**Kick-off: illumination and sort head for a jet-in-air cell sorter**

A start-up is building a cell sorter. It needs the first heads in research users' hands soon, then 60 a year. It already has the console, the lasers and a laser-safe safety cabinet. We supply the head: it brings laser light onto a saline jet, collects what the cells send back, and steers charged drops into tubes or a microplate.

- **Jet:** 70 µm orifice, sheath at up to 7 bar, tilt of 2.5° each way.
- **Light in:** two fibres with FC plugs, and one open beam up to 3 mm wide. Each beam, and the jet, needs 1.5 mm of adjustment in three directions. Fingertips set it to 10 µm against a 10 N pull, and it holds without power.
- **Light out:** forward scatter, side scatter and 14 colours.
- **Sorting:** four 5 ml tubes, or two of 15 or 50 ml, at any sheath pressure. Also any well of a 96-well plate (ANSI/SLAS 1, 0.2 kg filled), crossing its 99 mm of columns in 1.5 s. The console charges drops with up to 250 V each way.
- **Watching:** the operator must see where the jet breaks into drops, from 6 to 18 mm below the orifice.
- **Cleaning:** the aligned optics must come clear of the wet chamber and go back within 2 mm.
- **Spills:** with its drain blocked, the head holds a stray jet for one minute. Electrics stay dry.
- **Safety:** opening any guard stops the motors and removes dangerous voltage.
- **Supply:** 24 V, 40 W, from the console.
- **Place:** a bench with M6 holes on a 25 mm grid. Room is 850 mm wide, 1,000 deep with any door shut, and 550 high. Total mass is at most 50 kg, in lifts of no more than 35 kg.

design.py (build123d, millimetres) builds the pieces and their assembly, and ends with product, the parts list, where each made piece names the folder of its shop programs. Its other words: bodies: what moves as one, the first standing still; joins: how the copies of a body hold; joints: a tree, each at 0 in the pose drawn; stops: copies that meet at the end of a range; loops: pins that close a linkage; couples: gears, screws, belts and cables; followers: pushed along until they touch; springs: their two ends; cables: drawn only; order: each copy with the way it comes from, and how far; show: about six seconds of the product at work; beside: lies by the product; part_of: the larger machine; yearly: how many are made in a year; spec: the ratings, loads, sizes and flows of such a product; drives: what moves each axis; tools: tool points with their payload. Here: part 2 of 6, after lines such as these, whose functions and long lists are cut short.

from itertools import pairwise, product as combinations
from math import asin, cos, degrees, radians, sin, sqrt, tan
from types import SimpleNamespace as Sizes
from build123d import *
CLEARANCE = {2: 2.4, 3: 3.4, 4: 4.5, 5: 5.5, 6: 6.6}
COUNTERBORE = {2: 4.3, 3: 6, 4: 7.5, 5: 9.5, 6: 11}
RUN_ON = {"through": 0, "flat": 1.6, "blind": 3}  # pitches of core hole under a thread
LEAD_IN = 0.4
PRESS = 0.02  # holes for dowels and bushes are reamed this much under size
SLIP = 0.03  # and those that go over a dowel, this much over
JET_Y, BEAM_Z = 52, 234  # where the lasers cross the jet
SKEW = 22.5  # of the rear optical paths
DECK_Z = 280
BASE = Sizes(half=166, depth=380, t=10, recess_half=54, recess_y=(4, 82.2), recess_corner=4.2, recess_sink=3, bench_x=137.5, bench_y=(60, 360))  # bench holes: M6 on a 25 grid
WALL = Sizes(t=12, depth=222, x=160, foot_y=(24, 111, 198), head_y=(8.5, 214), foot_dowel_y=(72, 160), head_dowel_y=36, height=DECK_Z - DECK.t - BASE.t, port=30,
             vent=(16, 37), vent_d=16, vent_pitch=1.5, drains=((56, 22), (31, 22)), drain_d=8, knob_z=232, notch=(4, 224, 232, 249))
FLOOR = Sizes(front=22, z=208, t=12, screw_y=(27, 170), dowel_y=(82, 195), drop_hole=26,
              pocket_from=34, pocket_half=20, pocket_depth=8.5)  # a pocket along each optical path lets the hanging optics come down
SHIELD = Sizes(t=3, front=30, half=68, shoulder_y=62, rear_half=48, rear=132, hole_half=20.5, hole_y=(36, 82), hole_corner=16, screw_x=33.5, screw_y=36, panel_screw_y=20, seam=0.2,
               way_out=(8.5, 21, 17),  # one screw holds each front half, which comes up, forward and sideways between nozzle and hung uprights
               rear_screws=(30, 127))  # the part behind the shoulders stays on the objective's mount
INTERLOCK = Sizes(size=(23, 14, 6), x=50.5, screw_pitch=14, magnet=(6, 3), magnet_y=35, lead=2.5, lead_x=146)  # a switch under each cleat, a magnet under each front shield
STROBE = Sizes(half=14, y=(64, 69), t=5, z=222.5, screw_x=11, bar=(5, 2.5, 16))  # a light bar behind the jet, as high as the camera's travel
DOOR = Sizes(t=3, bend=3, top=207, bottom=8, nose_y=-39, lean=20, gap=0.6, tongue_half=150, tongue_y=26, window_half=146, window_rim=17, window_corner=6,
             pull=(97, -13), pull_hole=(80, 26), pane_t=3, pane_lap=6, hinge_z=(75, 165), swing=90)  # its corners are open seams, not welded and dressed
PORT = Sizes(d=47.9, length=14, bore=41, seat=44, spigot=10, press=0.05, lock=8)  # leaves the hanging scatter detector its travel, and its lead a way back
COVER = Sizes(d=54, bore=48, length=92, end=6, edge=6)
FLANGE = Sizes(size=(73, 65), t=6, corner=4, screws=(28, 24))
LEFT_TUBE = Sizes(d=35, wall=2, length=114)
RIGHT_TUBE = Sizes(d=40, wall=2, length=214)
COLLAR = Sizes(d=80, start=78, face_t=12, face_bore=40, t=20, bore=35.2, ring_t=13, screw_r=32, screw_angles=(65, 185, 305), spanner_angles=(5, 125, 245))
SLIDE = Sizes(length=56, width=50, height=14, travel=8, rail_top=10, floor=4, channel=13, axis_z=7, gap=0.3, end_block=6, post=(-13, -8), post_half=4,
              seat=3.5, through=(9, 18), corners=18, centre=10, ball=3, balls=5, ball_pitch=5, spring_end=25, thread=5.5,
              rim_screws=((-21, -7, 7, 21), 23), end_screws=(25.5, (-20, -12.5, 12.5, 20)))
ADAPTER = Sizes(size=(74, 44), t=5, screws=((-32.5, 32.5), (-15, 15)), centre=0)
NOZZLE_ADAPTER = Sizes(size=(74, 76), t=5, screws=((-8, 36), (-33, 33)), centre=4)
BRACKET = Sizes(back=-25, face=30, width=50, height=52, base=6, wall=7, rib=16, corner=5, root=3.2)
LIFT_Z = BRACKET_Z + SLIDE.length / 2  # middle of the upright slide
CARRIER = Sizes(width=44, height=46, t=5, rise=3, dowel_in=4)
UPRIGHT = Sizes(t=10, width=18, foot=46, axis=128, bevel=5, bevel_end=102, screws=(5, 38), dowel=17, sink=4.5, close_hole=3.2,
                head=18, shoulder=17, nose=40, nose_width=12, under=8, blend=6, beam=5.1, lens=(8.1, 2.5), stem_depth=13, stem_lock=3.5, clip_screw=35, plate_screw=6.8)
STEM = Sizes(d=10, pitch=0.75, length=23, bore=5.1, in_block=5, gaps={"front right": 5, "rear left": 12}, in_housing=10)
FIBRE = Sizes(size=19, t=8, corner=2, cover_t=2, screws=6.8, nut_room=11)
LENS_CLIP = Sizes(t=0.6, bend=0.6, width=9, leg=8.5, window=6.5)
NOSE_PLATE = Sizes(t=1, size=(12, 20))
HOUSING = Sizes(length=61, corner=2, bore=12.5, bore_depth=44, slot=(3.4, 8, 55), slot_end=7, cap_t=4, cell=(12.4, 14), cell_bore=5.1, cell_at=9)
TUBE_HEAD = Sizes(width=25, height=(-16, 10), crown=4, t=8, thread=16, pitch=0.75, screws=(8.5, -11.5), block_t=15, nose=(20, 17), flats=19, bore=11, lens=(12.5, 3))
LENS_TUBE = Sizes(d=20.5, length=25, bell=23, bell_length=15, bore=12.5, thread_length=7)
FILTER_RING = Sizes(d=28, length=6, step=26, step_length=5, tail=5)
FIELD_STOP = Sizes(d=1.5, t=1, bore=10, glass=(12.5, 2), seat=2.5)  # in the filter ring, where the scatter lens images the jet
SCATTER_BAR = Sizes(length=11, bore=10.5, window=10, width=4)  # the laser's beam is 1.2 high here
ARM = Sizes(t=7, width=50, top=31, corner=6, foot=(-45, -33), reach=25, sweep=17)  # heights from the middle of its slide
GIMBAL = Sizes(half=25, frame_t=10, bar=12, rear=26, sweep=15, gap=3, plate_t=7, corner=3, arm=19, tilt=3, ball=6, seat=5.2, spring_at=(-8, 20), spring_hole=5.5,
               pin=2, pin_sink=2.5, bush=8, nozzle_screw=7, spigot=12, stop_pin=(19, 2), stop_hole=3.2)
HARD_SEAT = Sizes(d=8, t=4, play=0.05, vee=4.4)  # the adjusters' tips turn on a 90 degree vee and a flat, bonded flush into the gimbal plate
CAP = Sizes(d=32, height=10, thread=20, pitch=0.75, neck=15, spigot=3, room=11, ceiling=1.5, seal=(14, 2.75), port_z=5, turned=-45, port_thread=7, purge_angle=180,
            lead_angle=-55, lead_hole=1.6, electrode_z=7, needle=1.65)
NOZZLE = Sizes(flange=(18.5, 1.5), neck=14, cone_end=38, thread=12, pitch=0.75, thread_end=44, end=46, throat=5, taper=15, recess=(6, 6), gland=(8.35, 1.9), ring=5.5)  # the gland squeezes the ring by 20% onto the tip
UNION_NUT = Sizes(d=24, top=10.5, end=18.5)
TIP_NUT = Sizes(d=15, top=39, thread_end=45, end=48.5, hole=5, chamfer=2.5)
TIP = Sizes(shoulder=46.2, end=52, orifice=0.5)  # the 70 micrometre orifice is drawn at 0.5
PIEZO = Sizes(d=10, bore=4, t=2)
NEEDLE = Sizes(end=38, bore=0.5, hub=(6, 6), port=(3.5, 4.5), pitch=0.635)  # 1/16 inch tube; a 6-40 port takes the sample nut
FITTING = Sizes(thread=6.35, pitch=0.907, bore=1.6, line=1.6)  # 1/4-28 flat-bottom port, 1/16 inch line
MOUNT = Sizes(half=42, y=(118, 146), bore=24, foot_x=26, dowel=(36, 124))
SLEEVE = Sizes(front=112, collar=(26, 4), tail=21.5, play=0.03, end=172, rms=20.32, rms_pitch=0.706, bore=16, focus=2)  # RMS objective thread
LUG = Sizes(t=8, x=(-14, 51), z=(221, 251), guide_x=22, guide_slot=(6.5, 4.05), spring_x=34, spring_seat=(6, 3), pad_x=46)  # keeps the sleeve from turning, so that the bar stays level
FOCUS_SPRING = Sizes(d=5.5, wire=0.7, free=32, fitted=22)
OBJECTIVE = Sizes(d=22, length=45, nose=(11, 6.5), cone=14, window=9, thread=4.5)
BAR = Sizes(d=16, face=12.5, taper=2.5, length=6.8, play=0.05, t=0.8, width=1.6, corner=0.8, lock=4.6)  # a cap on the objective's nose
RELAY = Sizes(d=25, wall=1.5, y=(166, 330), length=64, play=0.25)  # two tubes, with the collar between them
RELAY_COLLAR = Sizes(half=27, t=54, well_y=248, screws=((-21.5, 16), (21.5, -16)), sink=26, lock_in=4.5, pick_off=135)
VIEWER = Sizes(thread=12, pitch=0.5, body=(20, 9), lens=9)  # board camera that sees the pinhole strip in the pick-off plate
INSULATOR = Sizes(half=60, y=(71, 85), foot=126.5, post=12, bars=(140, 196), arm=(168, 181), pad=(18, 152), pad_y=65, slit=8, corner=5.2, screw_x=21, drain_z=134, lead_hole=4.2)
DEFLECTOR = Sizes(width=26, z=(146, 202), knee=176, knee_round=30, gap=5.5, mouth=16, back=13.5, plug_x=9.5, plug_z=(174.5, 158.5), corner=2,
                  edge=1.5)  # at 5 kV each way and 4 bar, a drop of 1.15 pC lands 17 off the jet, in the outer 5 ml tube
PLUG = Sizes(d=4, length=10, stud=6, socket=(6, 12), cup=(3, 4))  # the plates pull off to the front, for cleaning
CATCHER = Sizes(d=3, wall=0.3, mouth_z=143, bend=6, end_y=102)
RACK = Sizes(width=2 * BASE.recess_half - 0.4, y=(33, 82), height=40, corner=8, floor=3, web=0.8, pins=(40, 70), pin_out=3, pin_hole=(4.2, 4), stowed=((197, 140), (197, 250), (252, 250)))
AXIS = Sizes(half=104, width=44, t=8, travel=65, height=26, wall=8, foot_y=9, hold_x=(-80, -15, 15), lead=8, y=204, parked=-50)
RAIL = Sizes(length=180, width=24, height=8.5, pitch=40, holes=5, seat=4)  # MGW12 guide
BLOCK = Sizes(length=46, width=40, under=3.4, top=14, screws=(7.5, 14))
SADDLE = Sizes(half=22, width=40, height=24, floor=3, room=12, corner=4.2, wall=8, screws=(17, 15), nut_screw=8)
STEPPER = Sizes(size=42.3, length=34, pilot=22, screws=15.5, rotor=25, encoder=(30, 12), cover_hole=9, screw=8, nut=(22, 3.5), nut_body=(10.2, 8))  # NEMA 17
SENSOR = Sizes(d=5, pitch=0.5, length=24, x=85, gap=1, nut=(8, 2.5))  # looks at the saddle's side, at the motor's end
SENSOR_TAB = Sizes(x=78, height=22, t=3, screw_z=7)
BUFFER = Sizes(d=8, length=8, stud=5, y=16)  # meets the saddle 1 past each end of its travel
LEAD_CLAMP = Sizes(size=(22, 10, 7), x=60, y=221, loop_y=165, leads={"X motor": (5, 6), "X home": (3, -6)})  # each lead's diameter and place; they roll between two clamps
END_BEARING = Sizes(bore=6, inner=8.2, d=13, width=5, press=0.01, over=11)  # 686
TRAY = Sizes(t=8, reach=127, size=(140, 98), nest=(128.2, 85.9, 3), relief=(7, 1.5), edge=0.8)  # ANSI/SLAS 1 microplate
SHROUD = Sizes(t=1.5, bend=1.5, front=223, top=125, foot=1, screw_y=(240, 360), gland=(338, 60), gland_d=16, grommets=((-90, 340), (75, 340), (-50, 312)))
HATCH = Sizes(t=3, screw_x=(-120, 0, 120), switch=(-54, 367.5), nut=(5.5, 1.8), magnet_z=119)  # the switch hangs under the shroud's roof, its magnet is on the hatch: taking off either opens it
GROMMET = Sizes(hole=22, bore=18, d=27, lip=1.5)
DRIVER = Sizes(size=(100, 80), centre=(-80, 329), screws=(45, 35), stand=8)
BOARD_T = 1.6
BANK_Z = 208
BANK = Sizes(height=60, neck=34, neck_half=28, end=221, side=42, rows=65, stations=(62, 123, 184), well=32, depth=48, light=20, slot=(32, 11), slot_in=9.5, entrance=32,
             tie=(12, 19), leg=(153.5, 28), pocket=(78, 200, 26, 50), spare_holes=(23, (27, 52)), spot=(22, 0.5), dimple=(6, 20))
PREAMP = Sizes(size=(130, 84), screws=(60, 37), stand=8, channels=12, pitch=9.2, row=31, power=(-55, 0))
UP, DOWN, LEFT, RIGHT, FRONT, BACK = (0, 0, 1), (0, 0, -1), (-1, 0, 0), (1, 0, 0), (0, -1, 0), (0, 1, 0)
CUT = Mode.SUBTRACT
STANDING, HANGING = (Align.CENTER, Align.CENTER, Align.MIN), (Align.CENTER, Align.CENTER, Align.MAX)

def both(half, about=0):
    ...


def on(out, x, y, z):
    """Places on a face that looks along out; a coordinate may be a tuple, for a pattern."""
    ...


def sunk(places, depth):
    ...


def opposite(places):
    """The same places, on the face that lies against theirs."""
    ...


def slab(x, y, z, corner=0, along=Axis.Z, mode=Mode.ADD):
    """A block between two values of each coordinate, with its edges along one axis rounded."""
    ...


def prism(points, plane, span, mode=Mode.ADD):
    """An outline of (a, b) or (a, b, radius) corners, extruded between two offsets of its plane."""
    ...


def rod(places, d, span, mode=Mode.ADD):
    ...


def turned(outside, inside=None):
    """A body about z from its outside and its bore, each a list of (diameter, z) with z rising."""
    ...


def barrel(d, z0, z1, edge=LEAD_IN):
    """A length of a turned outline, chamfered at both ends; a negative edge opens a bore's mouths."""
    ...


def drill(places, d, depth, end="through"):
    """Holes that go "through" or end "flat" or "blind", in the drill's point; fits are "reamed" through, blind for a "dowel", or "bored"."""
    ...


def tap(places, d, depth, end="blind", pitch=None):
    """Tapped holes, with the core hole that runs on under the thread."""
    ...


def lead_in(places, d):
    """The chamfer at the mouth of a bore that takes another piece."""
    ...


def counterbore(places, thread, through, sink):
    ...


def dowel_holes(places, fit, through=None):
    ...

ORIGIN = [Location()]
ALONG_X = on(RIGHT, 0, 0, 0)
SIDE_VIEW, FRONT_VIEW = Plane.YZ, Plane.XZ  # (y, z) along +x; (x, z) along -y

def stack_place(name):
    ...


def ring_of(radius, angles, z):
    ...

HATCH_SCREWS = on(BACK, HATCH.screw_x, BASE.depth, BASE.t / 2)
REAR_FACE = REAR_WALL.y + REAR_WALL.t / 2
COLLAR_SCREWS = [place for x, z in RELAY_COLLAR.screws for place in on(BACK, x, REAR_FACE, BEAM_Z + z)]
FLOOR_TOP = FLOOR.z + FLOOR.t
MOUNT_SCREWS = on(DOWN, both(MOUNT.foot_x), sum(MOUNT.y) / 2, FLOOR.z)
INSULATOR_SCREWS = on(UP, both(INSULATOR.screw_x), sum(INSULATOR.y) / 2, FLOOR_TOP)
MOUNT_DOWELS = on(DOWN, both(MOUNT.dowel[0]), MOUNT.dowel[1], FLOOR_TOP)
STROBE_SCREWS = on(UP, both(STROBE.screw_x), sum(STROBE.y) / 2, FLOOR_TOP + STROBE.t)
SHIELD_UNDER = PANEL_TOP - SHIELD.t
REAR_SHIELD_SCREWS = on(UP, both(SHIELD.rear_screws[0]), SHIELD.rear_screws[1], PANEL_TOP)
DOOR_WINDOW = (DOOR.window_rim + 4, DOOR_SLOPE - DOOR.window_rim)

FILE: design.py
def make_door_pane():
    with BuildPart() as pane:
        slab(both(DOOR.window_half + DOOR.pane_lap), both((DOOR_WINDOW[1] - DOOR_WINDOW[0]) / 2 + DOOR.pane_lap), (0, DOOR.pane_t), corner=DOOR.window_corner)
    return pane.part


# ================================================================ beam ports
def make_port_flange():
    spigot = PORT.seat + PORT.press
    with BuildPart() as flange:
        turned([(spigot - 1.2, -PORT.spigot), (spigot, 0.6 - PORT.spigot), (spigot, 0), (PORT.d, 0)] + barrel(PORT.d, 0, PORT.length, 0.6)[2:], barrel(PORT.bore, -PORT.spigot, PORT.length, -LEAD_IN))
        tap(on(RIGHT, PORT.d / 2, 0, PORT.lock), 3, (PORT.d - PORT.bore) / 2 + 0.2, "through")
    return flange.part


def make_side_cover():
    rim = COVER.d - 2 * COVER.edge
    with BuildPart() as cover:
        turned([(COVER.d - 2 * LEAD_IN, 0), (COVER.d, LEAD_IN), (COVER.d, COVER.length), (rim, COVER.length)],
               [(COVER.bore + 1.2, 0), (COVER.bore, 0.6), (COVER.bore, COVER.length - COVER.end), (0, COVER.length - COVER.end), (0, COVER.length)])
        fillet(cover.edges().filter_by(GeomType.CIRCLE).group_by(Axis.Z)[-1].sort_by(SortBy.RADIUS)[-1], COVER.edge)
        drill(on(RIGHT, COVER.d / 2, 0, PORT.lock), CLEARANCE[3], (COVER.d - COVER.bore) / 2 + 0.5)
    return cover.part


def make_tube_flange():
    with BuildPart() as flange:
        slab(both(FLANGE.size[0] / 2), both(FLANGE.size[1] / 2), (0, FLANGE.t), corner=FLANGE.corner)
        drill(on(UP, 0, 0, FLANGE.t), WALL.port, FLANGE.t)
        drill(on(UP, both(FLANGE.screws[0]), both(FLANGE.screws[1]), FLANGE.t), CLEARANCE[4], FLANGE.t)
    return flange.part


def beam_tube(tube):
    """Along z from the middle of its mitred end."""
    rod(ORIGIN, tube.d, (-tube.d, tube.length))
    rod(ORIGIN, tube.d - 2 * tube.wall, (-tube.d, tube.length), CUT)
    split(bisect_by=Plane((0, 0, 0), z_dir=(-sin(radians(SKEW)), 0, cos(radians(SKEW)))))


def make_left_beam_tube():
    with BuildPart() as tube:
        beam_tube(LEFT_TUBE)
    return tube.part


def make_right_beam_tube():
    with BuildPart() as tube:
        beam_tube(RIGHT_TUBE)
    return tube.part


COLLAR_LOCK = [Rot(0, 0, COLLAR.spanner_angles[1]) * place for place in on(RIGHT, COLLAR.d / 2, 0, COLLAR.t / 2)]


def make_collar_face():
    with BuildPart() as ring:
        turned(barrel(COLLAR.d, 0, COLLAR.face_t, 0.8), barrel(COLLAR.face_bore, 0, COLLAR.face_t, -LEAD_IN))
        drill(ring_of(COLLAR.screw_r, COLLAR.screw_angles, COLLAR.face_t), CLEARANCE[5], COLLAR.face_t)
        drill(ring_of(COLLAR.screw_r, COLLAR.spanner_angles, COLLAR.face_t), 6, 5, "blind")
    return ring.part


def make_collar():
    with BuildPart() as ring:
        turned(barrel(COLLAR.d, 0, COLLAR.t), barrel(COLLAR.bore, 0, COLLAR.t, -0.8))
        drill(ring_of(COLLAR.screw_r, COLLAR.screw_angles, COLLAR.t), CLEARANCE[5], COLLAR.t)
        tap(COLLAR_LOCK, 5, (COLLAR.d - COLLAR.bore) / 2 + 0.5, "through")
    return ring.part


def make_collar_ring():
    with BuildPart() as ring:
        turned(barrel(COLLAR.d + 2, 0, COLLAR.ring_t, 1), barrel(COLLAR.face_bore, 0, COLLAR.ring_t, -LEAD_IN))
        tap(ring_of(COLLAR.screw_r, COLLAR.screw_angles, COLLAR.ring_t), 5, COLLAR.ring_t, "through")
    return ring.part


# ================================================================ stacks
SLIDE_THROUGH = (both(SLIDE.through[0]), both(SLIDE.through[1]))


def adapter_plate(adapter, slide_holes):
    slab(both(adapter.size[0] / 2, adapter.centre), both(adapter.size[1] / 2), (0, adapter.t), corner=1)
    counterbore(on(UP, *adapter.screws, adapter.t), 3, adapter.t, 3)
    tap(on(UP, *slide_holes, adapter.t), 3, adapter.t, "through")


def make_adapter_plate():
    with BuildPart() as plate:
        adapter_plate(ADAPTER, SLIDE_THROUGH)
    return plate.part


def make_nozzle_adapter():
    with BuildPart() as plate:
        adapter_plate(NOZZLE_ADAPTER, SLIDE_THROUGH)
    return plate.part


BRACKET_FOOT = on(UP, both(SLIDE.corners), both(SLIDE.corners), BRACKET.base)
BRACKET_WALL = on(LEFT, BRACKET.face - BRACKET.wall, both(SLIDE.corners), both(SLIDE.corners, SLIDE.length / 2))


def make_angle_bracket():
    inner = BRACKET.face - BRACKET.wall
    with BuildPart() as bracket:
        prism([(BRACKET.back, 0), (BRACKET.face, 0), (BRACKET.face, BRACKET.height), (BRACKET.back, BRACKET.height, BRACKET.corner)], FRONT_VIEW, both(BRACKET.width / 2))
        for side in both(1):  # the pockets that leave base, wall and rib
            prism([(BRACKET.back - 1, BRACKET.base), (inner, BRACKET.base, BRACKET.root), (inner, BRACKET.height + 1), (BRACKET.back - 1, BRACKET.height + 1)],
                  FRONT_VIEW, sorted((side * BRACKET.rib / 2, side * BRACKET.width)), CUT)
        counterbore(sunk(BRACKET_FOOT, -BRACKET.root), 3, BRACKET.base + BRACKET.root, 3 + BRACKET.root)
        counterbore(sunk(BRACKET_WALL, -BRACKET.root), 3, BRACKET.wall + BRACKET.root, 4 + BRACKET.root)
    return bracket.part


UPRIGHT_FOOT = UPRIGHT.foot - LIFT_Z  # from the middle of the upright slide


def jet_offset(name):
    """How far the jet lies to the side of a stack's axis."""
    return round((stack_place(name).inverse() * Pos(0, JET_Y)).position.Y, 1)


def make_carrier(stack):
    """x from the slide's face, z from the slide's middle. It is drawn for a left stack, and turned round for the right one."""
    standing = Pos(0, 0, UPRIGHT_FOOT)
    hanging = Pos(0, jet_offset(stack), BEAM_Z + UPRIGHT.axis - DECK_Z - LIFT_Z) * Rot(180, 0, 0)
    with BuildPart() as carrier:
        slab((0, CARRIER.t), both(CARRIER.width / 2), both(CARRIER.height / 2, CARRIER.rise))
        tap(on(RIGHT, CARRIER.t, both(SLIDE.through[1]), both(SLIDE.through[0])), 3, CARRIER.t, "through")
        for seat in (standing, hanging):
            tap([seat * place for place in on(RIGHT, CARRIER.t, 0, UPRIGHT.screws)], 3, CARRIER.t, "through")
            drill([seat * place for place in on(RIGHT, CARRIER.t, 0, UPRIGHT.dowel)], 2.5 + SLIP, CARRIER.t, "reamed")
    return carrier.part


def bevel_upright():
    """The two bevels of an upright's bar, which run out in the cutter's cone, and its fixing holes."""
    reach = UPRIGHT.bevel + 0.5
    for side in both(1):
        edge = side * (UPRIGHT.width / 2 + 0.5)
        prism([(UPRIGHT.t - reach, edge), (UPRIGHT.t, edge - side * reach), (UPRIGHT.t, edge)], Plane.XY, (-1, UPRIGHT.bevel_end), CUT)
        with Locations(on(LEFT, UPRIGHT.t, edge, UPRIGHT.bevel_end)):
            Cone(reach, 0, reach, align=STANDING, mode=CUT)
    near, far = (on(RIGHT, UPRIGHT.t, 0, z) for z in UPRIGHT.screws)
    counterbore(near, 3, UPRIGHT.t, UPRIGHT.sink)
    drill(far, COUNTERBORE[3], UPRIGHT.sink, "flat")
    drill(far, UPRIGHT.close_hole, UPRIGHT.t)  # the screw farther from the dowel sets how well the optics return
    drill(on(RIGHT, UPRIGHT.t, 0, UPRIGHT.dowel), 2.5 - PRESS, UPRIGHT.t, "reamed")


HEAD_Z = both(UPRIGHT.head / 2, UPRIGHT.axis)


def nosed_upright():
    start = UPRIGHT.shoulder - UPRIGHT.blend
    prism([(0, 0), (UPRIGHT.t, 0), (UPRIGHT.t, HEAD_Z[0], UPRIGHT.under), (UPRIGHT.nose, HEAD_Z[0]), (UPRIGHT.nose, HEAD_Z[1]), (0, HEAD_Z[1])], FRONT_VIEW, both(UPRIGHT.width / 2))
    for side in both(1):  # the nose is thinner than the bar
        prism([(start, side * UPRIGHT.width), (start, side * UPRIGHT.nose_width / 2, UPRIGHT.blend), (UPRIGHT.nose + 1, side * UPRIGHT.nose_width / 2), (UPRIGHT.nose + 1, side * UPRIGHT.width)],
              Plane.XY, (HEAD_Z[0] - UPRIGHT.under, HEAD_Z[1] + 1), CUT)
    bevel_upright()
    drill(on(LEFT, 0, 0, UPRIGHT.axis), UPRIGHT.beam, UPRIGHT.nose)
    tap(on(LEFT, 0, 0, UPRIGHT.axis), STEM.d, UPRIGHT.stem_depth, pitch=STEM.pitch)
    drill(on(RIGHT, UPRIGHT.nose, 0, UPRIGHT.axis), *UPRIGHT.lens, "flat")
    lead_in(on(RIGHT, UPRIGHT.nose, 0, UPRIGHT.axis), UPRIGHT.lens[0])


CLIP_SCREWS = on(UP, UPRIGHT.clip_screw, 0, HEAD_Z[1]) + on(DOWN, UPRIGHT.clip_screw, 0, HEAD_Z[0])
STEM_LOCK = on(UP, UPRIGHT.stem_lock, 0, HEAD_Z[1])
FLANK_LOCK = on(FRONT, UPRIGHT.stem_lock, -UPRIGHT.width / 2, UPRIGHT.axis)  # holds the housing's stem, from the flank that faces the rear
NOSE_SCREWS = on(RIGHT, UPRIGHT.nose, 0, both(UPRIGHT.plate_screw, UPRIGHT.axis))
INNER_LENS_SEAT = UPRIGHT.stem_depth + RUN_ON["blind"] * STEM.pitch + UPRIGHT.lens[1]


def make_fibre_upright():
    with BuildPart() as upright:
        nosed_upright()
        drill(on(LEFT, 0, 0, UPRIGHT.axis), UPRIGHT.lens[0], INNER_LENS_SEAT, "flat")  # two crossed cylinder lenses make a spot 0.02 high and 0.14 wide
        tap(STEM_LOCK, 3, (UPRIGHT.head - STEM.d) / 2 + 0.5, "through")
        tap(CLIP_SCREWS, 2, (UPRIGHT.head - UPRIGHT.beam) / 2 + 0.2, "through")
    return upright.part


def make_housing_upright():
    with BuildPart() as upright:
        nosed_upright()
        tap(FLANK_LOCK, 3, (UPRIGHT.width - STEM.d) / 2 + 0.5, "through")
        tap(NOSE_SCREWS, 2, 4)
    return upright.part


def tube_head(span, z):
    """The crowned outline that the tube upright and the lens block share."""
    low, high = (z + h for h in TUBE_HEAD.height)
    half = TUBE_HEAD.width / 2
    with BuildSketch(SIDE_VIEW.offset(span[0])) as outline:
        with BuildLine():
            Polyline((half, high), (half, low), (-half, low), (-half, high))
            ThreePointArc((-half, high), (0, high + TUBE_HEAD.crown), (half, high))
        make_face()
    extrude(outline.sketch, amount=span[1] - span[0], dir=RIGHT)


def head_screws(out, x, z):
    return on(out, x, both(TUBE_HEAD.screws[0]), z + TUBE_HEAD.screws[1])


def make_tube_upright():
    with BuildPart() as upright:
        slab((0, UPRIGHT.t), both(UPRIGHT.width / 2), (0, UPRIGHT.axis + TUBE_HEAD.height[0]))
        tube_head((0, TUBE_HEAD.t), UPRIGHT.axis)
        bevel_upright()
        tap(on(LEFT, 0, 0, UPRIGHT.axis), TUBE_HEAD.thread, TUBE_HEAD.t, "through", pitch=TUBE_HEAD.pitch)
        counterbore(head_screws(LEFT, 0, UPRIGHT.axis), 3, TUBE_HEAD.t, 3.5)
    return upright.part


LENS_BLOCK_END = TUBE_HEAD.block_t + TUBE_HEAD.nose[1]
SCATTER_SEAT = (TUBE_HEAD.lens[0] + 0.1, SCATTER_BAR.length + TUBE_HEAD.lens[1])
SCATTER_LOCK = on(FRONT, LENS_BLOCK_END - TUBE_HEAD.nose[1] / 2, -TUBE_HEAD.flats / 2, 0)


def make_lens_block():
    d, mouth = TUBE_HEAD.nose[0], on(RIGHT, LENS_BLOCK_END, 0, 0)
    with BuildPart() as block:
        rod(ALONG_X, d, (0, LENS_BLOCK_END))
        for side in both(1):
            slab((0, LENS_BLOCK_END), (side * TUBE_HEAD.flats / 2, side * d), both(d), mode=CUT)
        tube_head((0, TUBE_HEAD.block_t), 0)
        drill(mouth, TUBE_HEAD.bore, LENS_BLOCK_END)
        drill(mouth, *SCATTER_SEAT, "flat")
        lead_in(mouth, SCATTER_SEAT[0])
        tap(head_screws(LEFT, 0, 0), 3, 7)
        tap(SCATTER_LOCK, 3, (TUBE_HEAD.flats - SCATTER_SEAT[0]) / 2 + 0.5, "through")
    return block.part


def barred_window(d, width):
    """Two openings in a cup's floor, which leave a bar along x."""
    with BuildSketch() as window:
        Circle(d / 2)
        Rectangle(2 * d, width, mode=CUT)
        fillet(window.vertices(), BAR.corner)
    extrude(window.sketch, amount=BAR.t, mode=CUT)


def make_scatter_bar():
    """A cup in front of the scatter lens, locked with its bar level; z runs away from the jet."""
    with BuildPart() as cup:
        turned(barrel(TUBE_HEAD.lens[0], 0, SCATTER_BAR.length, 0.2), [(0, 0), (0, BAR.t), (SCATTER_BAR.bore, BAR.t), (SCATTER_BAR.bore, SCATTER_BAR.length)])
        barred_window(SCATTER_BAR.window, SCATTER_BAR.width)
    return cup.part


def threaded_end(d, pitch, start, end):
    """A male thread between a relief at the shoulder (start) and a chamfered tip, as outline points from start to end."""
    way = 1 if end > start else -1
    root = d - 1.6 * pitch
    return [(root, start), (root, start + way * 2 * pitch), (d, start + way * 2 * pitch), (d, end - way * 0.8 * pitch), (root, end)]


def make_lens_tube():
    """z runs away from the upright."""
    end = LENS_TUBE.length + LENS_TUBE.bell_length
    seat = end - FILTER_RING.tail - 3
    with BuildPart() as tube:
        turned(threaded_end(TUBE_HEAD.thread, TUBE_HEAD.pitch, 0, -LENS_TUBE.thread_length)[::-1] + [(LENS_TUBE.d, 0), (LENS_TUBE.d, LENS_TUBE.length - 1)] + barrel(LENS_TUBE.bell, LENS_TUBE.length - 1, end, 1),
               [(LENS_TUBE.bore, -LENS_TUBE.thread_length), (LENS_TUBE.bore, end)])
        tap(on(UP, 0, 0, end), TUBE_HEAD.thread, end - seat, pitch=TUBE_HEAD.pitch)
    return tube.part


STOP_Z = FILTER_RING.length + FILTER_RING.step_length - FILTER_RING.tail - 1.5 - RUN_ON["blind"] * TUBE_HEAD.pitch - FIELD_STOP.t  # under the detector's thread


def make_filter_ring():
    end, seat_d, seat = FILTER_RING.length + FILTER_RING.step_length, FIELD_STOP.glass[0] + 0.1, FIELD_STOP.seat - FILTER_RING.tail
    with BuildPart() as ring:
        turned(threaded_end(TUBE_HEAD.thread, TUBE_HEAD.pitch, 0, -FILTER_RING.tail)[::-1] + barrel(FILTER_RING.d, 0, FILTER_RING.length) + [(FILTER_RING.step, FILTER_RING.length), (FILTER_RING.step, end - LEAD_IN), (FILTER_RING.step - 2 * LEAD_IN, end)],
               [(seat_d, -FILTER_RING.tail), (seat_d, seat), (FIELD_STOP.bore, seat), (FIELD_STOP.bore, STOP_Z), (FIELD_STOP.d, STOP_Z), (FIELD_STOP.d, end)])
        tap(on(UP, 0, 0, end), TUBE_HEAD.thread, FILTER_RING.tail + 1.5, pitch=TUBE_HEAD.pitch)
    return ring.part


def make_fibre_stem():
    with BuildPart() as stem:
        turned(barrel(STEM.d, 0, STEM.length, 0.6), [(STEM.bore, 0), (STEM.bore, STEM.length)])
    return stem.part


FIBRE_SCREWS = [(-FIBRE.screws, FIBRE.screws), (FIBRE.screws, -FIBRE.screws)]


def corner_screws(z):
    return [place for x, y in FIBRE_SCREWS for place in on(UP, x, y, z)]


def make_fibre_block():
    """z runs away from the upright, x up."""
    with BuildPart() as block:
        slab(both(FIBRE.size / 2), both(FIBRE.size / 2), (0, FIBRE.t), corner=FIBRE.corner)
        drill(on(UP, 0, 0, FIBRE.t), FIBRE.nut_room, FIBRE.t - STEM.in_block, "flat")  # for the nut of the fibre's plug
        tap(on(UP, 0, 0, STEM.in_block), STEM.d, STEM.in_block, "through", pitch=STEM.pitch)
        tap(corner_screws(FIBRE.t), 2, 4)
        tap(on(RIGHT, FIBRE.size / 2, 0, STEM.in_block / 2), 3, (FIBRE.size - STEM.d) / 2 + 0.5, "through")
    return block.part


def end_cover(size, t, hole):
    slab(both(size / 2), both(size / 2), (0, t), corner=FIBRE.corner)
    drill(on(UP, 0, 0, t), hole, t)


def make_fibre_cover():
    with BuildPart() as cover:
        end_cover(FIBRE.size, FIBRE.cover_t, FIBRE.nut_room)
        drill(corner_screws(FIBRE.cover_t), CLEARANCE[2], FIBRE.cover_t)
    return cover.part


def make_lens_clip():
    """Folded over an upright's nose; x from the nose's end."""
    half, t = UPRIGHT.head / 2, LENS_CLIP.t
    outer = LENS_CLIP.bend + t
    with BuildPart() as clip:
        prism([(-LENS_CLIP.leg, -half - t), (outer, -half - t, outer), (outer, half + t, outer), (-LENS_CLIP.leg, half + t)], FRONT_VIEW, both(LENS_CLIP.width / 2))
        prism([(-LENS_CLIP.leg - 1, -half), (LENS_CLIP.bend, -half, LENS_CLIP.bend), (LENS_CLIP.bend, half, LENS_CLIP.bend), (-LENS_CLIP.leg - 1, half)], FRONT_VIEW, both(LENS_CLIP.width), CUT)
        drill(on(RIGHT, outer, 0, 0), LENS_CLIP.window, t)
        drill(on(UP, UPRIGHT.clip_screw - UPRIGHT.nose, 0, half + t), CLEARANCE[2], UPRIGHT.head + 2 * t)
    return clip.part


def make_nose_plate():
    with BuildPart() as plate:
        slab(both(NOSE_PLATE.size[1] / 2), both(NOSE_PLATE.size[0] / 2), (0, NOSE_PLATE.t), corner=1)
        drill(on(UP, 0, 0, NOSE_PLATE.t), LENS_CLIP.window, NOSE_PLATE.t)
        drill(on(UP, both(UPRIGHT.plate_screw), 0, NOSE_PLATE.t), CLEARANCE[2], NOSE_PLATE.t)
    return plate.part


HOUSING_LOCK = on(FRONT, 0, -UPRIGHT.head / 2, STEM.in_housing / 2)  # the housing slips over its stem, and is locked square with the upright, so that the two cylinder lenses cross


def make_expander_housing():
    """z runs away from the upright, x up; the slot lets the lens cell be set and locked."""
    half = UPRIGHT.head / 2
    width, near, far = HOUSING.slot
    with BuildPart() as housing:
        slab(both(half), both(half), (0, HOUSING.length), corner=HOUSING.corner)
        with BuildSketch(FRONT_VIEW.offset(-half)), Locations((0, (near + far) / 2)):
            SlotCenterToCenter(far - near, width, rotation=90)
        extrude(amount=half - HOUSING.bore / 2 + 1.5, mode=CUT)
        drill(on(BACK, 0, half, (near, far)), HOUSING.slot_end, 1.2, "flat")
        drill(on(UP, 0, 0, HOUSING.length), HOUSING.bore, HOUSING.bore_depth, "flat")
        drill(on(DOWN, 0, 0, 0), STEM.d + SLIP, HOUSING.length - HOUSING.bore_depth, "reamed")
        lead_in(on(DOWN, 0, 0, 0), STEM.d)
        tap(HOUSING_LOCK, 3, (UPRIGHT.head - STEM.d) / 2 + 0.5, "through")
        tap(corner_screws(HOUSING.length), 2, 4.5)
    return housing.part


def make_expander_cap():
    with BuildPart() as cap:
        end_cover(UPRIGHT.head, HOUSING.cap_t, UPRIGHT.beam)  # takes no fibre, but the open beam from the right beam tube
        drill(corner_screws(HOUSING.cap_t), CLEARANCE[2], HOUSING.cap_t)
    return cap.part


def make_lens_cell():
    d, length = HOUSING.cell
    with BuildPart() as cell:
        turned(barrel(d, 0, length), [(UPRIGHT.lens[0], 0), (UPRIGHT.lens[0], UPRIGHT.lens[1]), (HOUSING.cell_bore, UPRIGHT.lens[1]), (HOUSING.cell_bore, length)])
        tap(on(BACK, 0, d / 2, HOUSING.cell_at), 3, (d - HOUSING.cell_bore) / 2 + 0.6, "through")
    return cell.part


# ================================================================ nozzle bracket, gimbal and nozzle
ARM_SCREWS = on(RIGHT, ARM.t, both(SLIDE.centre), both(SLIDE.centre))


def make_nozzle_bracket():
    """x from the slide's face, z from the slide's middle."""
    low, high = ARM.foot
    with BuildPart() as bracket:
        prism([(0, low), (ARM.reach, low), (ARM.reach, high), (ARM.t, high, ARM.sweep), (ARM.t, ARM.top), (0, ARM.top)], FRONT_VIEW, both(ARM.width / 2))
        fillet(bracket.edges().filter_by(Axis.X).group_by(Axis.Z)[-1], ARM.corner)
        counterbore(ARM_SCREWS, 3, ARM.t, 3)
        tap(on(RIGHT, ARM.reach, 0, high - GIMBAL.frame_t / 2), 4, 10)
        drill(on(RIGHT, ARM.reach, GIMBAL.bar, high - GIMBAL.frame_t / 2), 2.5 - PRESS, 8, "dowel")
    return bracket.part


ADJUSTERS = [(-GIMBAL.arm, GIMBAL.arm), (GIMBAL.arm, -GIMBAL.arm)]
GIMBAL_SPRINGS = [GIMBAL.spring_at, GIMBAL.spring_at[::-1]]
PLATE_TOP, PLATE_UNDER = -GIMBAL.gap, -GIMBAL.gap - GIMBAL.plate_t
PIN_Z = (GIMBAL.frame_t - GIMBAL.pin_sink, PLATE_UNDER + GIMBAL.pin_sink)
HARD_SEATS = [Pos(x, y, PLATE_TOP) for x, y in ADJUSTERS]
NOZZLE_SCREWS = [(corner, corner) for corner in both(GIMBAL.nozzle_screw)]  # square to the two ports


def spring_pins(z, rear):
    """Where the two spring pins go in, from the rear and from the right."""
    return on(BACK, GIMBAL.spring_at[0], rear, z) + on(RIGHT, GIMBAL.half, GIMBAL.spring_at[0], z)


def make_gimbal_frame():
    """Its origin is on the jet, under the frame."""
    inner, nose = GIMBAL.half - GIMBAL.bar, GIMBAL.arm + GIMBAL.bar / 2 + 1
    rear_bar = GIMBAL.rear - GIMBAL.bar - 1
    with BuildPart() as frame:
        prism([(-nose, GIMBAL.rear, 5), (-nose, rear_bar, 5), (inner, rear_bar, GIMBAL.sweep), (inner, -nose, 5), (GIMBAL.half, -nose, 5), (GIMBAL.half, GIMBAL.rear, GIMBAL.corner)], Plane.XY, (0, GIMBAL.frame_t))
        drill(on(DOWN, GIMBAL.arm, GIMBAL.arm, 0), GIMBAL.seat, GIMBAL.gap, "blind")
        for x, y in ADJUSTERS:
            drill(on(UP, x, y, GIMBAL.frame_t), GIMBAL.bush - PRESS, GIMBAL.frame_t, "reamed")
            lead_in(on(UP, x, y, GIMBAL.frame_t), GIMBAL.bush)
        for x, y in GIMBAL_SPRINGS:
            drill(on(UP, x, y, GIMBAL.frame_t), GIMBAL.spring_hole, GIMBAL.frame_t)
        for place, depth in zip(spring_pins(PIN_Z[0], GIMBAL.rear), (GIMBAL.bar + 1, GIMBAL.bar)):
            drill([place], GIMBAL.pin - PRESS, depth, "reamed")
        counterbore(on(FRONT, 0, rear_bar - 1, GIMBAL.frame_t / 2), 4, GIMBAL.bar + 2, 6)
        drill(on(BACK, GIMBAL.bar, GIMBAL.rear, GIMBAL.frame_t / 2), 2.55, 6, "blind")
        drill(on(DOWN, *GIMBAL.stop_pin, 0), 2.5 - PRESS, 7, "dowel")
    return frame.part


def make_gimbal_plate():
    with BuildPart() as plate:
        slab(both(GIMBAL.half), both(GIMBAL.half), (PLATE_UNDER, PLATE_TOP), corner=GIMBAL.corner)
        drill(HARD_SEATS, HARD_SEAT.d + HARD_SEAT.play, HARD_SEAT.t, "flat")
        drill(on(UP, 0, 0, PLATE_TOP), GIMBAL.spigot, GIMBAL.plate_t, "reamed")
        lead_in(on(DOWN, 0, 0, PLATE_UNDER), GIMBAL.spigot)
        drill(on(UP, GIMBAL.arm, GIMBAL.arm, PLATE_TOP), GIMBAL.seat, GIMBAL.gap, "blind")
        drill(on(UP, -GIMBAL.arm - 1, -GIMBAL.arm - 1, PLATE_TOP), 7.5, 1.5, "flat")
        drill(on(UP, -GIMBAL.arm - 1, -GIMBAL.arm - 1, PLATE_TOP), 4, 3, "blind")
        drill(on(UP, *GIMBAL.stop_pin, PLATE_TOP), GIMBAL.stop_hole, GIMBAL.plate_t)  # its pin stops a twist before the adjuster leaves the groove
        counterbore(on(UP, both(GIMBAL.nozzle_screw), both(GIMBAL.nozzle_screw), PLATE_TOP), 3, GIMBAL.plate_t, 3.2)
        drill(on(UP, both(13), -12, PLATE_TOP), 3.2, GIMBAL.plate_t)
        for x, y in GIMBAL_SPRINGS:
            drill(on(UP, x, y, PLATE_TOP), GIMBAL.spring_hole, GIMBAL.plate_t)
        drill(spring_pins(PIN_Z[1], GIMBAL.half), GIMBAL.pin - PRESS, 12, "dowel")
    return plate.part


HUB_SEAT = NEEDLE.hub[0] + 0.1
PORT_DEPTH = CAP.port_thread + RUN_ON["flat"] * FITTING.pitch


def cap_side(angle=0, z=CAP.port_z):
    return [Rot(0, 0, angle) * place for place in on(RIGHT, CAP.d / 2, 0, -z)]


CAP_WALL = (CAP.d - CAP.room) / 2
SHEATH_PORT, PURGE_PORT = cap_side(), cap_side(CAP.purge_angle)
PIEZO_LEADS, ELECTRODE = cap_side(CAP.lead_angle, CAP.ceiling + PIEZO.t / 2), cap_side(CAP.lead_angle, CAP.electrode_z)


def make_nozzle_cap():
    seal_d, seal_depth = CAP.seal
    with BuildPart() as cap:
        turned(threaded_end(CAP.thread, CAP.pitch, -CAP.height, -CAP.neck)[::-1] + barrel(CAP.d, -CAP.height, 0) + [(GIMBAL.spigot - 0.1, 0), (GIMBAL.spigot - 0.1, CAP.spigot - LEAD_IN), (GIMBAL.spigot - 0.9, CAP.spigot)],
               [(seal_d, -CAP.neck), (seal_d, seal_depth - CAP.neck), (CAP.room, seal_depth - CAP.neck), (CAP.room, -CAP.ceiling), (CAP.needle, -CAP.ceiling), (CAP.needle, 0), (HUB_SEAT, 0), (HUB_SEAT, CAP.spigot)])
        tap([Rot(0, 0, -CAP.turned) * place for x, y in NOZZLE_SCREWS for place in on(UP, x, y, 0)], 3, 7)
        drill(SHEATH_PORT + PURGE_PORT, FITTING.bore, CAP_WALL + 0.5)
        tap(SHEATH_PORT + PURGE_PORT, FITTING.thread, CAP.port_thread, "flat", FITTING.pitch)
        drill(PIEZO_LEADS, CAP.lead_hole, CAP_WALL + 0.5)
        drill(ELECTRODE, 3.05, CAP_WALL + 0.5)
    return cap.part


NOZZLE_TOP = 1.6 - CAP.neck  # leaves 1.15 for the 1.5 O-ring


def make_nozzle_body():
    flange_d, flange_t = NOZZLE.flange
    recess_d, recess_depth = NOZZLE.recess
    gland_d, gland_depth = NOZZLE.gland
    under = -CAP.neck - flange_t
    with BuildPart() as body:
        turned([(NOZZLE.thread - 1.6 * NOZZLE.pitch, -NOZZLE.end)] + threaded_end(NOZZLE.thread, NOZZLE.pitch, -NOZZLE.cone_end, -NOZZLE.thread_end)[::-1] + [(NOZZLE.thread + 0.5, -NOZZLE.cone_end), (NOZZLE.neck, under), (flange_d, under), (flange_d, -CAP.neck), (CAP.seal[0] - 0.1, -CAP.neck), (CAP.seal[0] - 0.1, NOZZLE_TOP)],
               [(gland_d + 0.6, -NOZZLE.end), (gland_d, 0.5 - NOZZLE.end), (gland_d, gland_depth - NOZZLE.end), (recess_d, gland_depth - NOZZLE.end),
                (recess_d, recess_depth - NOZZLE.end), (NOZZLE.throat, recess_depth - NOZZLE.end), (NOZZLE.throat, NOZZLE_TOP - NOZZLE.taper), (CAP.room, NOZZLE_TOP)])
    return body.part


def make_union_nut():
    lip, core = -CAP.neck - NOZZLE.flange[1], CAP.thread - CAP.pitch
    with BuildPart() as nut:
        turned(barrel(UNION_NUT.d, -UNION_NUT.end, -UNION_NUT.top), [(NOZZLE.neck + 0.5, -UNION_NUT.end), (NOZZLE.neck + 0.5, lip), (core, lip), (core, -UNION_NUT.top)])
        tap(on(UP, 0, 0, -UNION_NUT.top), CAP.thread, CAP.neck - UNION_NUT.top, "flat", CAP.pitch)
    return nut.part

def make_tip_nut():
    core = NOZZLE.thread - NOZZLE.pitch
    with BuildPart() as nut:
        turned([(TIP_NUT.d - 2 * TIP_NUT.chamfer, -TIP_NUT.end), (TIP_NUT.d, TIP_NUT.chamfer - TIP_NUT.end), (TIP_NUT.d, -TIP_NUT.top - LEAD_IN), (TIP_NUT.d - 2 * LEAD_IN, -TIP_NUT.top)],
               [(TIP_NUT.hole, -TIP_NUT.end), (TIP_NUT.hole, -TIP.shoulder), (core, -TIP.shoulder), (core, -TIP_NUT.top)])
        tap(on(UP, 0, 0, -TIP_NUT.top), NOZZLE.thread, TIP_NUT.thread_end - TIP_NUT.top, "flat", NOZZLE.pitch)
    return nut.part


# ================================================================ collection optics and sort chamber
LUG_Y = (MOUNT.y[1] + SLEEVE.focus, MOUNT.y[1] + SLEEVE.focus + LUG.t)
LUG_GUIDE, LUG_PAD = on(BACK, LUG.guide_x, MOUNT.y[1], BEAM_Z), on(BACK, LUG.pad_x, LUG_Y[1], BEAM_Z)
LUG_LOCK = on(UP, 0, sum(LUG_Y) / 2, LUG.z[1])
FOCUS_SPRING_Y = LUG_Y[0] + LUG.spring_seat[1] - FOCUS_SPRING.fitted


def make_objective_mount():
    with BuildPart() as mount:
        slab(both(MOUNT.half), MOUNT.y, (FLOOR_TOP, SHIELD_UNDER))
        drill(on(BACK, 0, MOUNT.y[1], BEAM_Z), MOUNT.bore, MOUNT.y[1] - MOUNT.y[0] + 0.5, "bored")
        lead_in(on(FRONT, 0, MOUNT.y[0], BEAM_Z), MOUNT.bore)
        drill(on(BACK, LUG.spring_x, MOUNT.y[1], BEAM_Z), LUG.spring_seat[0], MOUNT.y[1] - FOCUS_SPRING_Y, "flat")
        dowel_holes(LUG_GUIDE + MOUNT_DOWELS, -PRESS)
        tap(sunk(MOUNT_SCREWS, FLOOR.t), 4, 10)
        tap(sunk(REAR_SHIELD_SCREWS, SHIELD.t), 3, 6.5)
    return mount.part


def make_focus_sleeve():
    """z runs back from the objective's shoulder; its land slides in the mount on a film of low-outgassing optical grease."""
    collar_d, collar_t = SLEEVE.collar
    land, tail = MOUNT.bore - SLEEVE.play, SLEEVE.tail - SLEEVE.play
    land_end, end = LUG_Y[0] - SLEEVE.front, SLEEVE.end - SLEEVE.front
    with BuildPart() as sleeve:
        turned(barrel(collar_d, 0, collar_t) + [(land, collar_t)] + barrel(land, collar_t, land_end)[2:] + [(tail, land_end)] + barrel(tail, land_end, end)[2:], [(SLEEVE.bore, 0), (SLEEVE.bore, end)])
        tap(on(DOWN, 0, 0, 0), SLEEVE.rms, OBJECTIVE.thread + 1.5, pitch=SLEEVE.rms_pitch)
    return sleeve.part


def make_focus_lug():
    """Is locked on the sleeve's tail with the bar level; its spring holds it against the focus screw."""
    with BuildPart() as lug:
        slab(LUG.x, LUG_Y, LUG.z, corner=3, along=Axis.Y)
        with BuildSketch(FRONT_VIEW.offset(-LUG_Y[0])), Locations((LUG.guide_x, BEAM_Z)):
            SlotOverall(*LUG.guide_slot)
        extrude(amount=-LUG.t, mode=CUT)
        drill(on(FRONT, 0, LUG_Y[0], BEAM_Z), SLEEVE.tail, LUG.t + 0.5, "bored")
        lead_in(on(FRONT, 0, LUG_Y[0], BEAM_Z), SLEEVE.tail)
        drill(on(FRONT, LUG.spring_x, LUG_Y[0], BEAM_Z), *LUG.spring_seat, "flat")
        dowel_holes(opposite(sunk(LUG_PAD, LUG.t)), -PRESS, LUG.t)
        tap(LUG_LOCK, 3, LUG.z[1] - BEAM_Z - SLEEVE.tail / 2 + 0.5, "through")
    return lug.part


def make_strobe_holder():
    with BuildPart() as holder:
        slab(both(STROBE.half), STROBE.y, (FLOOR_TOP, FLOOR_TOP + STROBE.t), corner=1)
        drill(on(BACK, 0, STROBE.y[1], STROBE.z), 3.1, STROBE.y[1] - STROBE.y[0])
        drill(STROBE_SCREWS, CLEARANCE[2], STROBE.t)
    return holder.part


BAR_BORE = OBJECTIVE.nose[0] + BAR.play
BAR_LOCK = on(RIGHT, BAR.d / 2, 0, BAR.lock)


def make_obscuration_bar():
    """z runs away from the jet."""
    with BuildPart() as cap:
        turned([(BAR.face, 0), (BAR.d, BAR.taper)] + barrel(BAR.d, 0, BAR.length, 0.2)[2:], [(0, 0), (0, BAR.t), (BAR_BORE, BAR.t), (BAR_BORE, BAR.length)])
        barred_window(OBJECTIVE.window, BAR.width)
        tap(BAR_LOCK, 2, (BAR.d - BAR_BORE) / 2 + 0.3, "through")
    return cap.part


def make_relay_tube():
    with BuildPart() as tube:
        rod(ORIGIN, RELAY.d, (0, RELAY.length))
        rod(ORIGIN, RELAY.d - 2 * RELAY.wall, (0, RELAY.length), CUT)
    return tube.part


COLLAR_REAR = REAR_FACE + RELAY_COLLAR.t
RELAY_COLLAR_LOCKS = on(UP, 0, (REAR_FACE + RELAY_COLLAR.lock_in, COLLAR_REAR - RELAY_COLLAR.lock_in), BANK_Z + BANK.height)
PICK_OFF = Pos(0, RELAY_COLLAR.well_y, BANK_Z + BANK.height) * Rot(0, 0, RELAY_COLLAR.pick_off + 90)
VIEWER_SEAT = on(LEFT, -RELAY_COLLAR.half, RELAY_COLLAR.well_y, BEAM_Z)


def make_relay_collar():
    """Ties the relay tubes, and with them the pinholes, to the head, and carries the pinhole viewer."""
    seats = ((on(FRONT, 0, REAR_FACE, BEAM_Z), RELAY.y[0] + RELAY.length - REAR_FACE), (on(BACK, 0, COLLAR_REAR, BEAM_Z), COLLAR_REAR - RELAY.y[1] + RELAY.length))
    with BuildPart() as collar:
        slab(both(RELAY_COLLAR.half), (REAR_FACE, COLLAR_REAR), (BANK_Z, BANK_TOP))
        mirror_wells([PICK_OFF])
        for mouth, depth in seats:
            drill(mouth, RELAY.d + RELAY.play, depth, "flat")
            drill(mouth, BANK.light, RELAY_COLLAR.t / 2)
            lead_in(mouth, RELAY.d + RELAY.play)
        counterbore(sunk(COLLAR_SCREWS, -RELAY_COLLAR.t), 4, RELAY_COLLAR.t, RELAY_COLLAR.sink)
        tap(RELAY_COLLAR_LOCKS, 4, BANK_TOP - BEAM_Z - RELAY.d / 2 + 0.5, "through")
        tap(VIEWER_SEAT, VIEWER.thread, RELAY_COLLAR.half - BANK.well / 2 + 1.5, "through", VIEWER.pitch)
    return collar.part


def plate_plugs(side):
    return on(BACK, side * DEFLECTOR.plug_x, INSULATOR.pad_y, DEFLECTOR.plug_z)


PLATE_SOCKETS = opposite(plate_plugs(-1) + plate_plugs(1))
CATCHER_LOCK = on(DOWN, 0, sum(INSULATOR.y) / 2, INSULATOR.foot)


def make_insulator():
    """A frame with an arm for each plate: 70 of creepage to the floor, and 200 from plate to plate."""
    (low, high), (arm_low, arm_high), (pad_half, pad_low) = INSULATOR.bars, INSULATOR.arm, INSULATOR.pad
    inner, corner, through = INSULATOR.half - INSULATOR.post, INSULATOR.corner, (INSULATOR.pad_y, INSULATOR.y[1])
    right = [(inner, low, corner), (inner, arm_low, corner), (pad_half, arm_low, corner), (pad_half, pad_low)]
    with BuildPart() as block:
        slab(both(INSULATOR.half), INSULATOR.y, (INSULATOR.foot, FLOOR.z))
        slab(both(pad_half), through, (pad_low, arm_high))
        prism(right + [(-x, *rest) for x, *rest in right[::-1]], FRONT_VIEW, (-through[1], -through[0]), CUT)
        slab(both(inner), through, (arm_high, high), corner=corner, along=Axis.Y, mode=CUT)
        slab(both(INSULATOR.slit / 2), through, (low, high), mode=CUT)
        drill(PLATE_SOCKETS, PLUG.socket[0] - PRESS, PLUG.socket[1] + 1, "dowel")
        for side in both(1):  # each lead is soldered into its upper socket on the bench, threaded in from the front ahead of it, and potted with silicone from behind
            upper, lower = opposite(plate_plugs(side))
            drill([upper], INSULATOR.lead_hole, through[1] - through[0])
            drill([lower], INSULATOR.lead_hole, PLUG.socket[1] + PLUG.cup[1] + 0.5, "blind")
        drill(on(FRONT, 0, INSULATOR.y[0], INSULATOR.drain_z), CATCHER.d + 0.1, INSULATOR.y[1] - INSULATOR.y[0])
        tap(CATCHER_LOCK, 3, INSULATOR.drain_z - INSULATOR.foot, "through")
        tap(sunk(INSULATOR_SCREWS, FLOOR.t), 4, FLOOR.z - high, "through")
    return block.part


def make_deflection_plate():
    """The right one: parallel to the jet down to its knee, then flared with the streams. Tapped at both ends, it serves on the left when turned round."""
    (low, high), corner = DEFLECTOR.z, DEFLECTOR.corner
    with BuildPart() as plate:
        prism([(DEFLECTOR.gap / 2, high, corner), (DEFLECTOR.gap / 2, DEFLECTOR.knee, DEFLECTOR.knee_round), (DEFLECTOR.mouth / 2, low, corner), (DEFLECTOR.back, low, corner), (DEFLECTOR.back, high, corner)],
              FRONT_VIEW, both(DEFLECTOR.width / 2))
        fillet(plate.faces().filter_by(Axis.Y).edges(), DEFLECTOR.edge)
        for end in both(1):
            tap(on((0, end, 0), DEFLECTOR.plug_x, end * DEFLECTOR.width / 2, DEFLECTOR.plug_z), 3, PLUG.stud + 1.5)
    return plate.part


def make_waste_catcher():
    """Its origin is the mouth, under the jet."""
    drop = INSULATOR.drain_z - CATCHER.mouth_z
    with BuildPart() as tube:
        with BuildLine():
            FilletPolyline((0, 0, 0), (0, 0, drop), (0, CATCHER.end_y - JET_Y, drop), radius=CATCHER.bend)
        with BuildSketch():
            Circle(CATCHER.d / 2)
            Circle(CATCHER.d / 2 - CATCHER.wall, mode=CUT)
        sweep()
    return tube.part


def make_rack(d, seat, count, stagger):
    """Its origin is under the jet when it stands on the pins in the base plate's recess."""
    pitch = sqrt((d + RACK.web) ** 2 - (2 * stagger) ** 2)
    tubes = [place for k in range(count) for place in on(UP, (k - (count - 1) / 2) * pitch, stagger * (-1) ** k, RACK.height)]
    with BuildPart() as rack:
        slab(both(RACK.width / 2), [y - JET_Y for y in RACK.y], (0, RACK.height), corner=RACK.corner)
        drill(tubes, d, RACK.height - RACK.floor, "flat")
        drill(tubes, seat, RACK.height)
        drill(on(DOWN, both(RACK.pins[0]), RACK.pins[1] - JET_Y, 0), *RACK.pin_hole, "blind")
    return rack.part


# ================================================================ plate arm
RAIL_HOLES = [(k - (RAIL.holes - 1) / 2) * RAIL.pitch for k in range(RAIL.holes)]
END_X = AXIS.half - AXIS.wall / 2
SADDLE_Z = AXIS.t + BLOCK.top
SCREW_Z = AXIS.t + AXIS.height
MOVING_CLAMP = on(DOWN, LEAD_CLAMP.x, 0, 0)
SENSOR_TAB_SCREWS = on(BACK, 0, AXIS.width / 2, both(SENSOR_TAB.screw_z))


def make_axis_bed():
    with BuildPart() as bed:
        slab(both(AXIS.half), both(AXIS.width / 2), (0, AXIS.t))
        tap(on(UP, RAIL_HOLES, 0, AXIS.t), 4, AXIS.t, "through")
        tap(MOVING_CLAMP, 3, AXIS.t, "through")
        counterbore(on(UP, AXIS.hold_x, both(SADDLE.screws[0]), AXIS.t), 3, AXIS.t, 3.5)
        counterbore(on(DOWN, both(END_X), both(AXIS.foot_y), 0), 3, AXIS.t, 3.5)
    return bed.part


def buffer_seat(inward):
    return on((inward, 0, 0), inward * AXIS.wall / 2, -BUFFER.y, 0)


def end_plate(top, inward):
    """Its origin is on the screw's axis, in the middle of its thickness."""
    slab(both(AXIS.wall / 2), both(AXIS.width / 2), (-AXIS.height, top))
    tap(on(DOWN, 0, both(AXIS.foot_y), -AXIS.height), 3, 6.5)
    tap(buffer_seat(inward), 3, AXIS.wall, "through")


def make_motor_plate():
    with BuildPart() as plate:
        end_plate(STEPPER.size / 2, -1)
        tap(SENSOR_TAB_SCREWS, 3, 6.5)
        drill(on(LEFT, -AXIS.wall / 2, 0, 0), STEPPER.pilot + 0.25, AXIS.wall)
        lead_in(on(RIGHT, AXIS.wall / 2, 0, 0), STEPPER.pilot + 0.25)
        counterbore(on(LEFT, -AXIS.wall / 2, both(STEPPER.screws), both(STEPPER.screws)), 3, AXIS.wall, 3.5)
    return plate.part


def make_bearing_block():
    with BuildPart() as block:
        end_plate(END_BEARING.over, 1)
        drill(on(RIGHT, AXIS.wall / 2, 0, 0), END_BEARING.d - 2.5, AXIS.wall)
        drill(on(RIGHT, AXIS.wall / 2, 0, 0), END_BEARING.d - END_BEARING.press, END_BEARING.width, "bored")
        lead_in(on(RIGHT, AXIS.wall / 2, 0, 0), END_BEARING.d)
    return block.part


SENSOR_SEAT = on(BACK, SENSOR.x - END_X, AXIS.width / 2 + SENSOR_TAB.t, 0)
SENSOR_IN = AXIS.width / 2 + SENSOR_TAB.t - SADDLE.width / 2 - SENSOR.gap


def make_sensor_tab():
    """Drawn on the side of its motor plate."""
    with BuildPart() as tab:
        slab((SENSOR_TAB.x - END_X, AXIS.wall / 2), (AXIS.width / 2, AXIS.width / 2 + SENSOR_TAB.t), both(SENSOR_TAB.height / 2), corner=2, along=Axis.Y)
        drill(sunk(SENSOR_TAB_SCREWS, -SENSOR_TAB.t), CLEARANCE[3], SENSOR_TAB.t)
        tap(SENSOR_SEAT, SENSOR.d, SENSOR_TAB.t, "through", SENSOR.pitch)
    return tab.part


NUT_Z = AXIS.height - BLOCK.top


def make_saddle():
    with BuildPart() as saddle:
        slab(both(SADDLE.half), both(SADDLE.width / 2), (0, SADDLE.height))
        slab((-2 * SADDLE.half, SADDLE.half - SADDLE.wall), both(SADDLE.room), (SADDLE.floor, 2 * SADDLE.height), corner=SADDLE.corner, along=Axis.X, mode=CUT)
        counterbore(on(UP, both(BLOCK.screws[0]), both(BLOCK.screws[1]), SADDLE.height), 3, SADDLE.height, SADDLE.height - SADDLE.floor)
        tap(on(UP, both(SADDLE.screws[0]), both(SADDLE.screws[1]), SADDLE.height), 3, 7)
        drill(on(RIGHT, SADDLE.half, 0, NUT_Z), STEPPER.nut_body[0] + 0.2, SADDLE.wall)
        drill(on(RIGHT, SADDLE.half, both(SADDLE.nut_screw), NUT_Z), CLEARANCE[3], SADDLE.wall)
    return saddle.part


TRAY_SCREWS = on(UP, both(SADDLE.screws[0]), both(SADDLE.screws[1]), TRAY.t)


def make_tray_arm():
    half, (near, far) = TRAY.size[0] / 2, both(TRAY.size[1] / 2, -TRAY.reach)[::-1]
    right = [(half, far, 5), (half, near, 5), (SADDLE.half, near, 8), (SADDLE.half, SADDLE.half, 3)]
    (length, width, depth), (relief, inset) = TRAY.nest, TRAY.relief
    with BuildPart() as tray:
        prism(right + [(-x, *rest) for x, *rest in right[::-1]], Plane.XY, (0, TRAY.t))
        with BuildSketch(Plane.XY.offset(TRAY.t)) as nest, Locations((0, -TRAY.reach)):
            Rectangle(length, width)
            with GridLocations(length - 2 * inset, width - 2 * inset, 2, 2):
                Circle(relief / 2)  # clears the sharpest corner that a plate may have
            fillet(nest.vertices(), 1)
        extrude(amount=-depth, mode=CUT)
        chamfer(tray.faces().sort_by(Axis.Z)[-1].edges(), TRAY.edge)
        counterbore(TRAY_SCREWS, 3, TRAY.t, 3.5)
    return tray.part


SHROUD_SCREWS = [place for side in both(1) for place in on((side, 0, 0), side * (BASE.half + SHROUD.t), SHROUD.screw_y, BASE.t / 2)]
SHROUD_GLAND = on(LEFT, -BASE.half - SHROUD.t, *SHROUD.gland)
HATCH_SWITCH_SCREWS = on(UP, both(INTERLOCK.screw_pitch / 2, HATCH.switch[0]), HATCH.switch[1], SHROUD.top)


def make_motor_shroud():
    outer, half = SHROUD.bend + SHROUD.t, BASE.half + SHROUD.t
    with BuildPart() as shroud:
        prism([(-half, SHROUD.foot), (half, SHROUD.foot), (half, SHROUD.top, outer), (-half, SHROUD.top, outer)], FRONT_VIEW, (-BASE.depth, -SHROUD.front))
        prism([(-BASE.half, 0), (BASE.half, 0), (BASE.half, SHROUD.top - SHROUD.t, SHROUD.bend), (-BASE.half, SHROUD.top - SHROUD.t, SHROUD.bend)], FRONT_VIEW, (-BASE.depth, 0), CUT)
        drill(SHROUD_SCREWS + HATCH_SWITCH_SCREWS, CLEARANCE[3], SHROUD.t)
        drill(SHROUD_GLAND, SHROUD.gland_d + 0.3, SHROUD.t)
        for x, y in SHROUD.grommets:
            drill(on(UP, x, y, SHROUD.top), GROMMET.hole, SHROUD.t)
    return shroud.part


def make_hatch():
    """Closes the shroud's rear, and opens the way to boards and motors."""
    with BuildPart() as hatch:
        slab(both(BASE.half + SHROUD.t), (BASE.depth, BASE.depth + HATCH.t), (SHROUD.foot, SHROUD.top), corner=SHROUD.bend + SHROUD.t, along=Axis.Y)
        drill(sunk(HATCH_SCREWS, -HATCH.t), CLEARANCE[3], HATCH.t)
    return hatch.part


def bare_board(board):
    slab(both(board.size[0] / 2), both(board.size[1] / 2), (0, BOARD_T))
    drill(on(UP, both(board.screws[0]), both(board.screws[1]), BOARD_T), 3.2, BOARD_T)


def make_driver_board():
    with BuildPart() as board:
        bare_board(DRIVER)
    return board.part


def make_preamplifier_board():
    with BuildPart() as board:
        bare_board(PREAMP)
    return board.part


# ================================================================ detector banks
BANK_AXIS = BEAM_Z - BANK_Z
BANK_TOP = BANK_Z + BANK.height
ROOM_FLOOR = BANK_TOP - BANK.depth
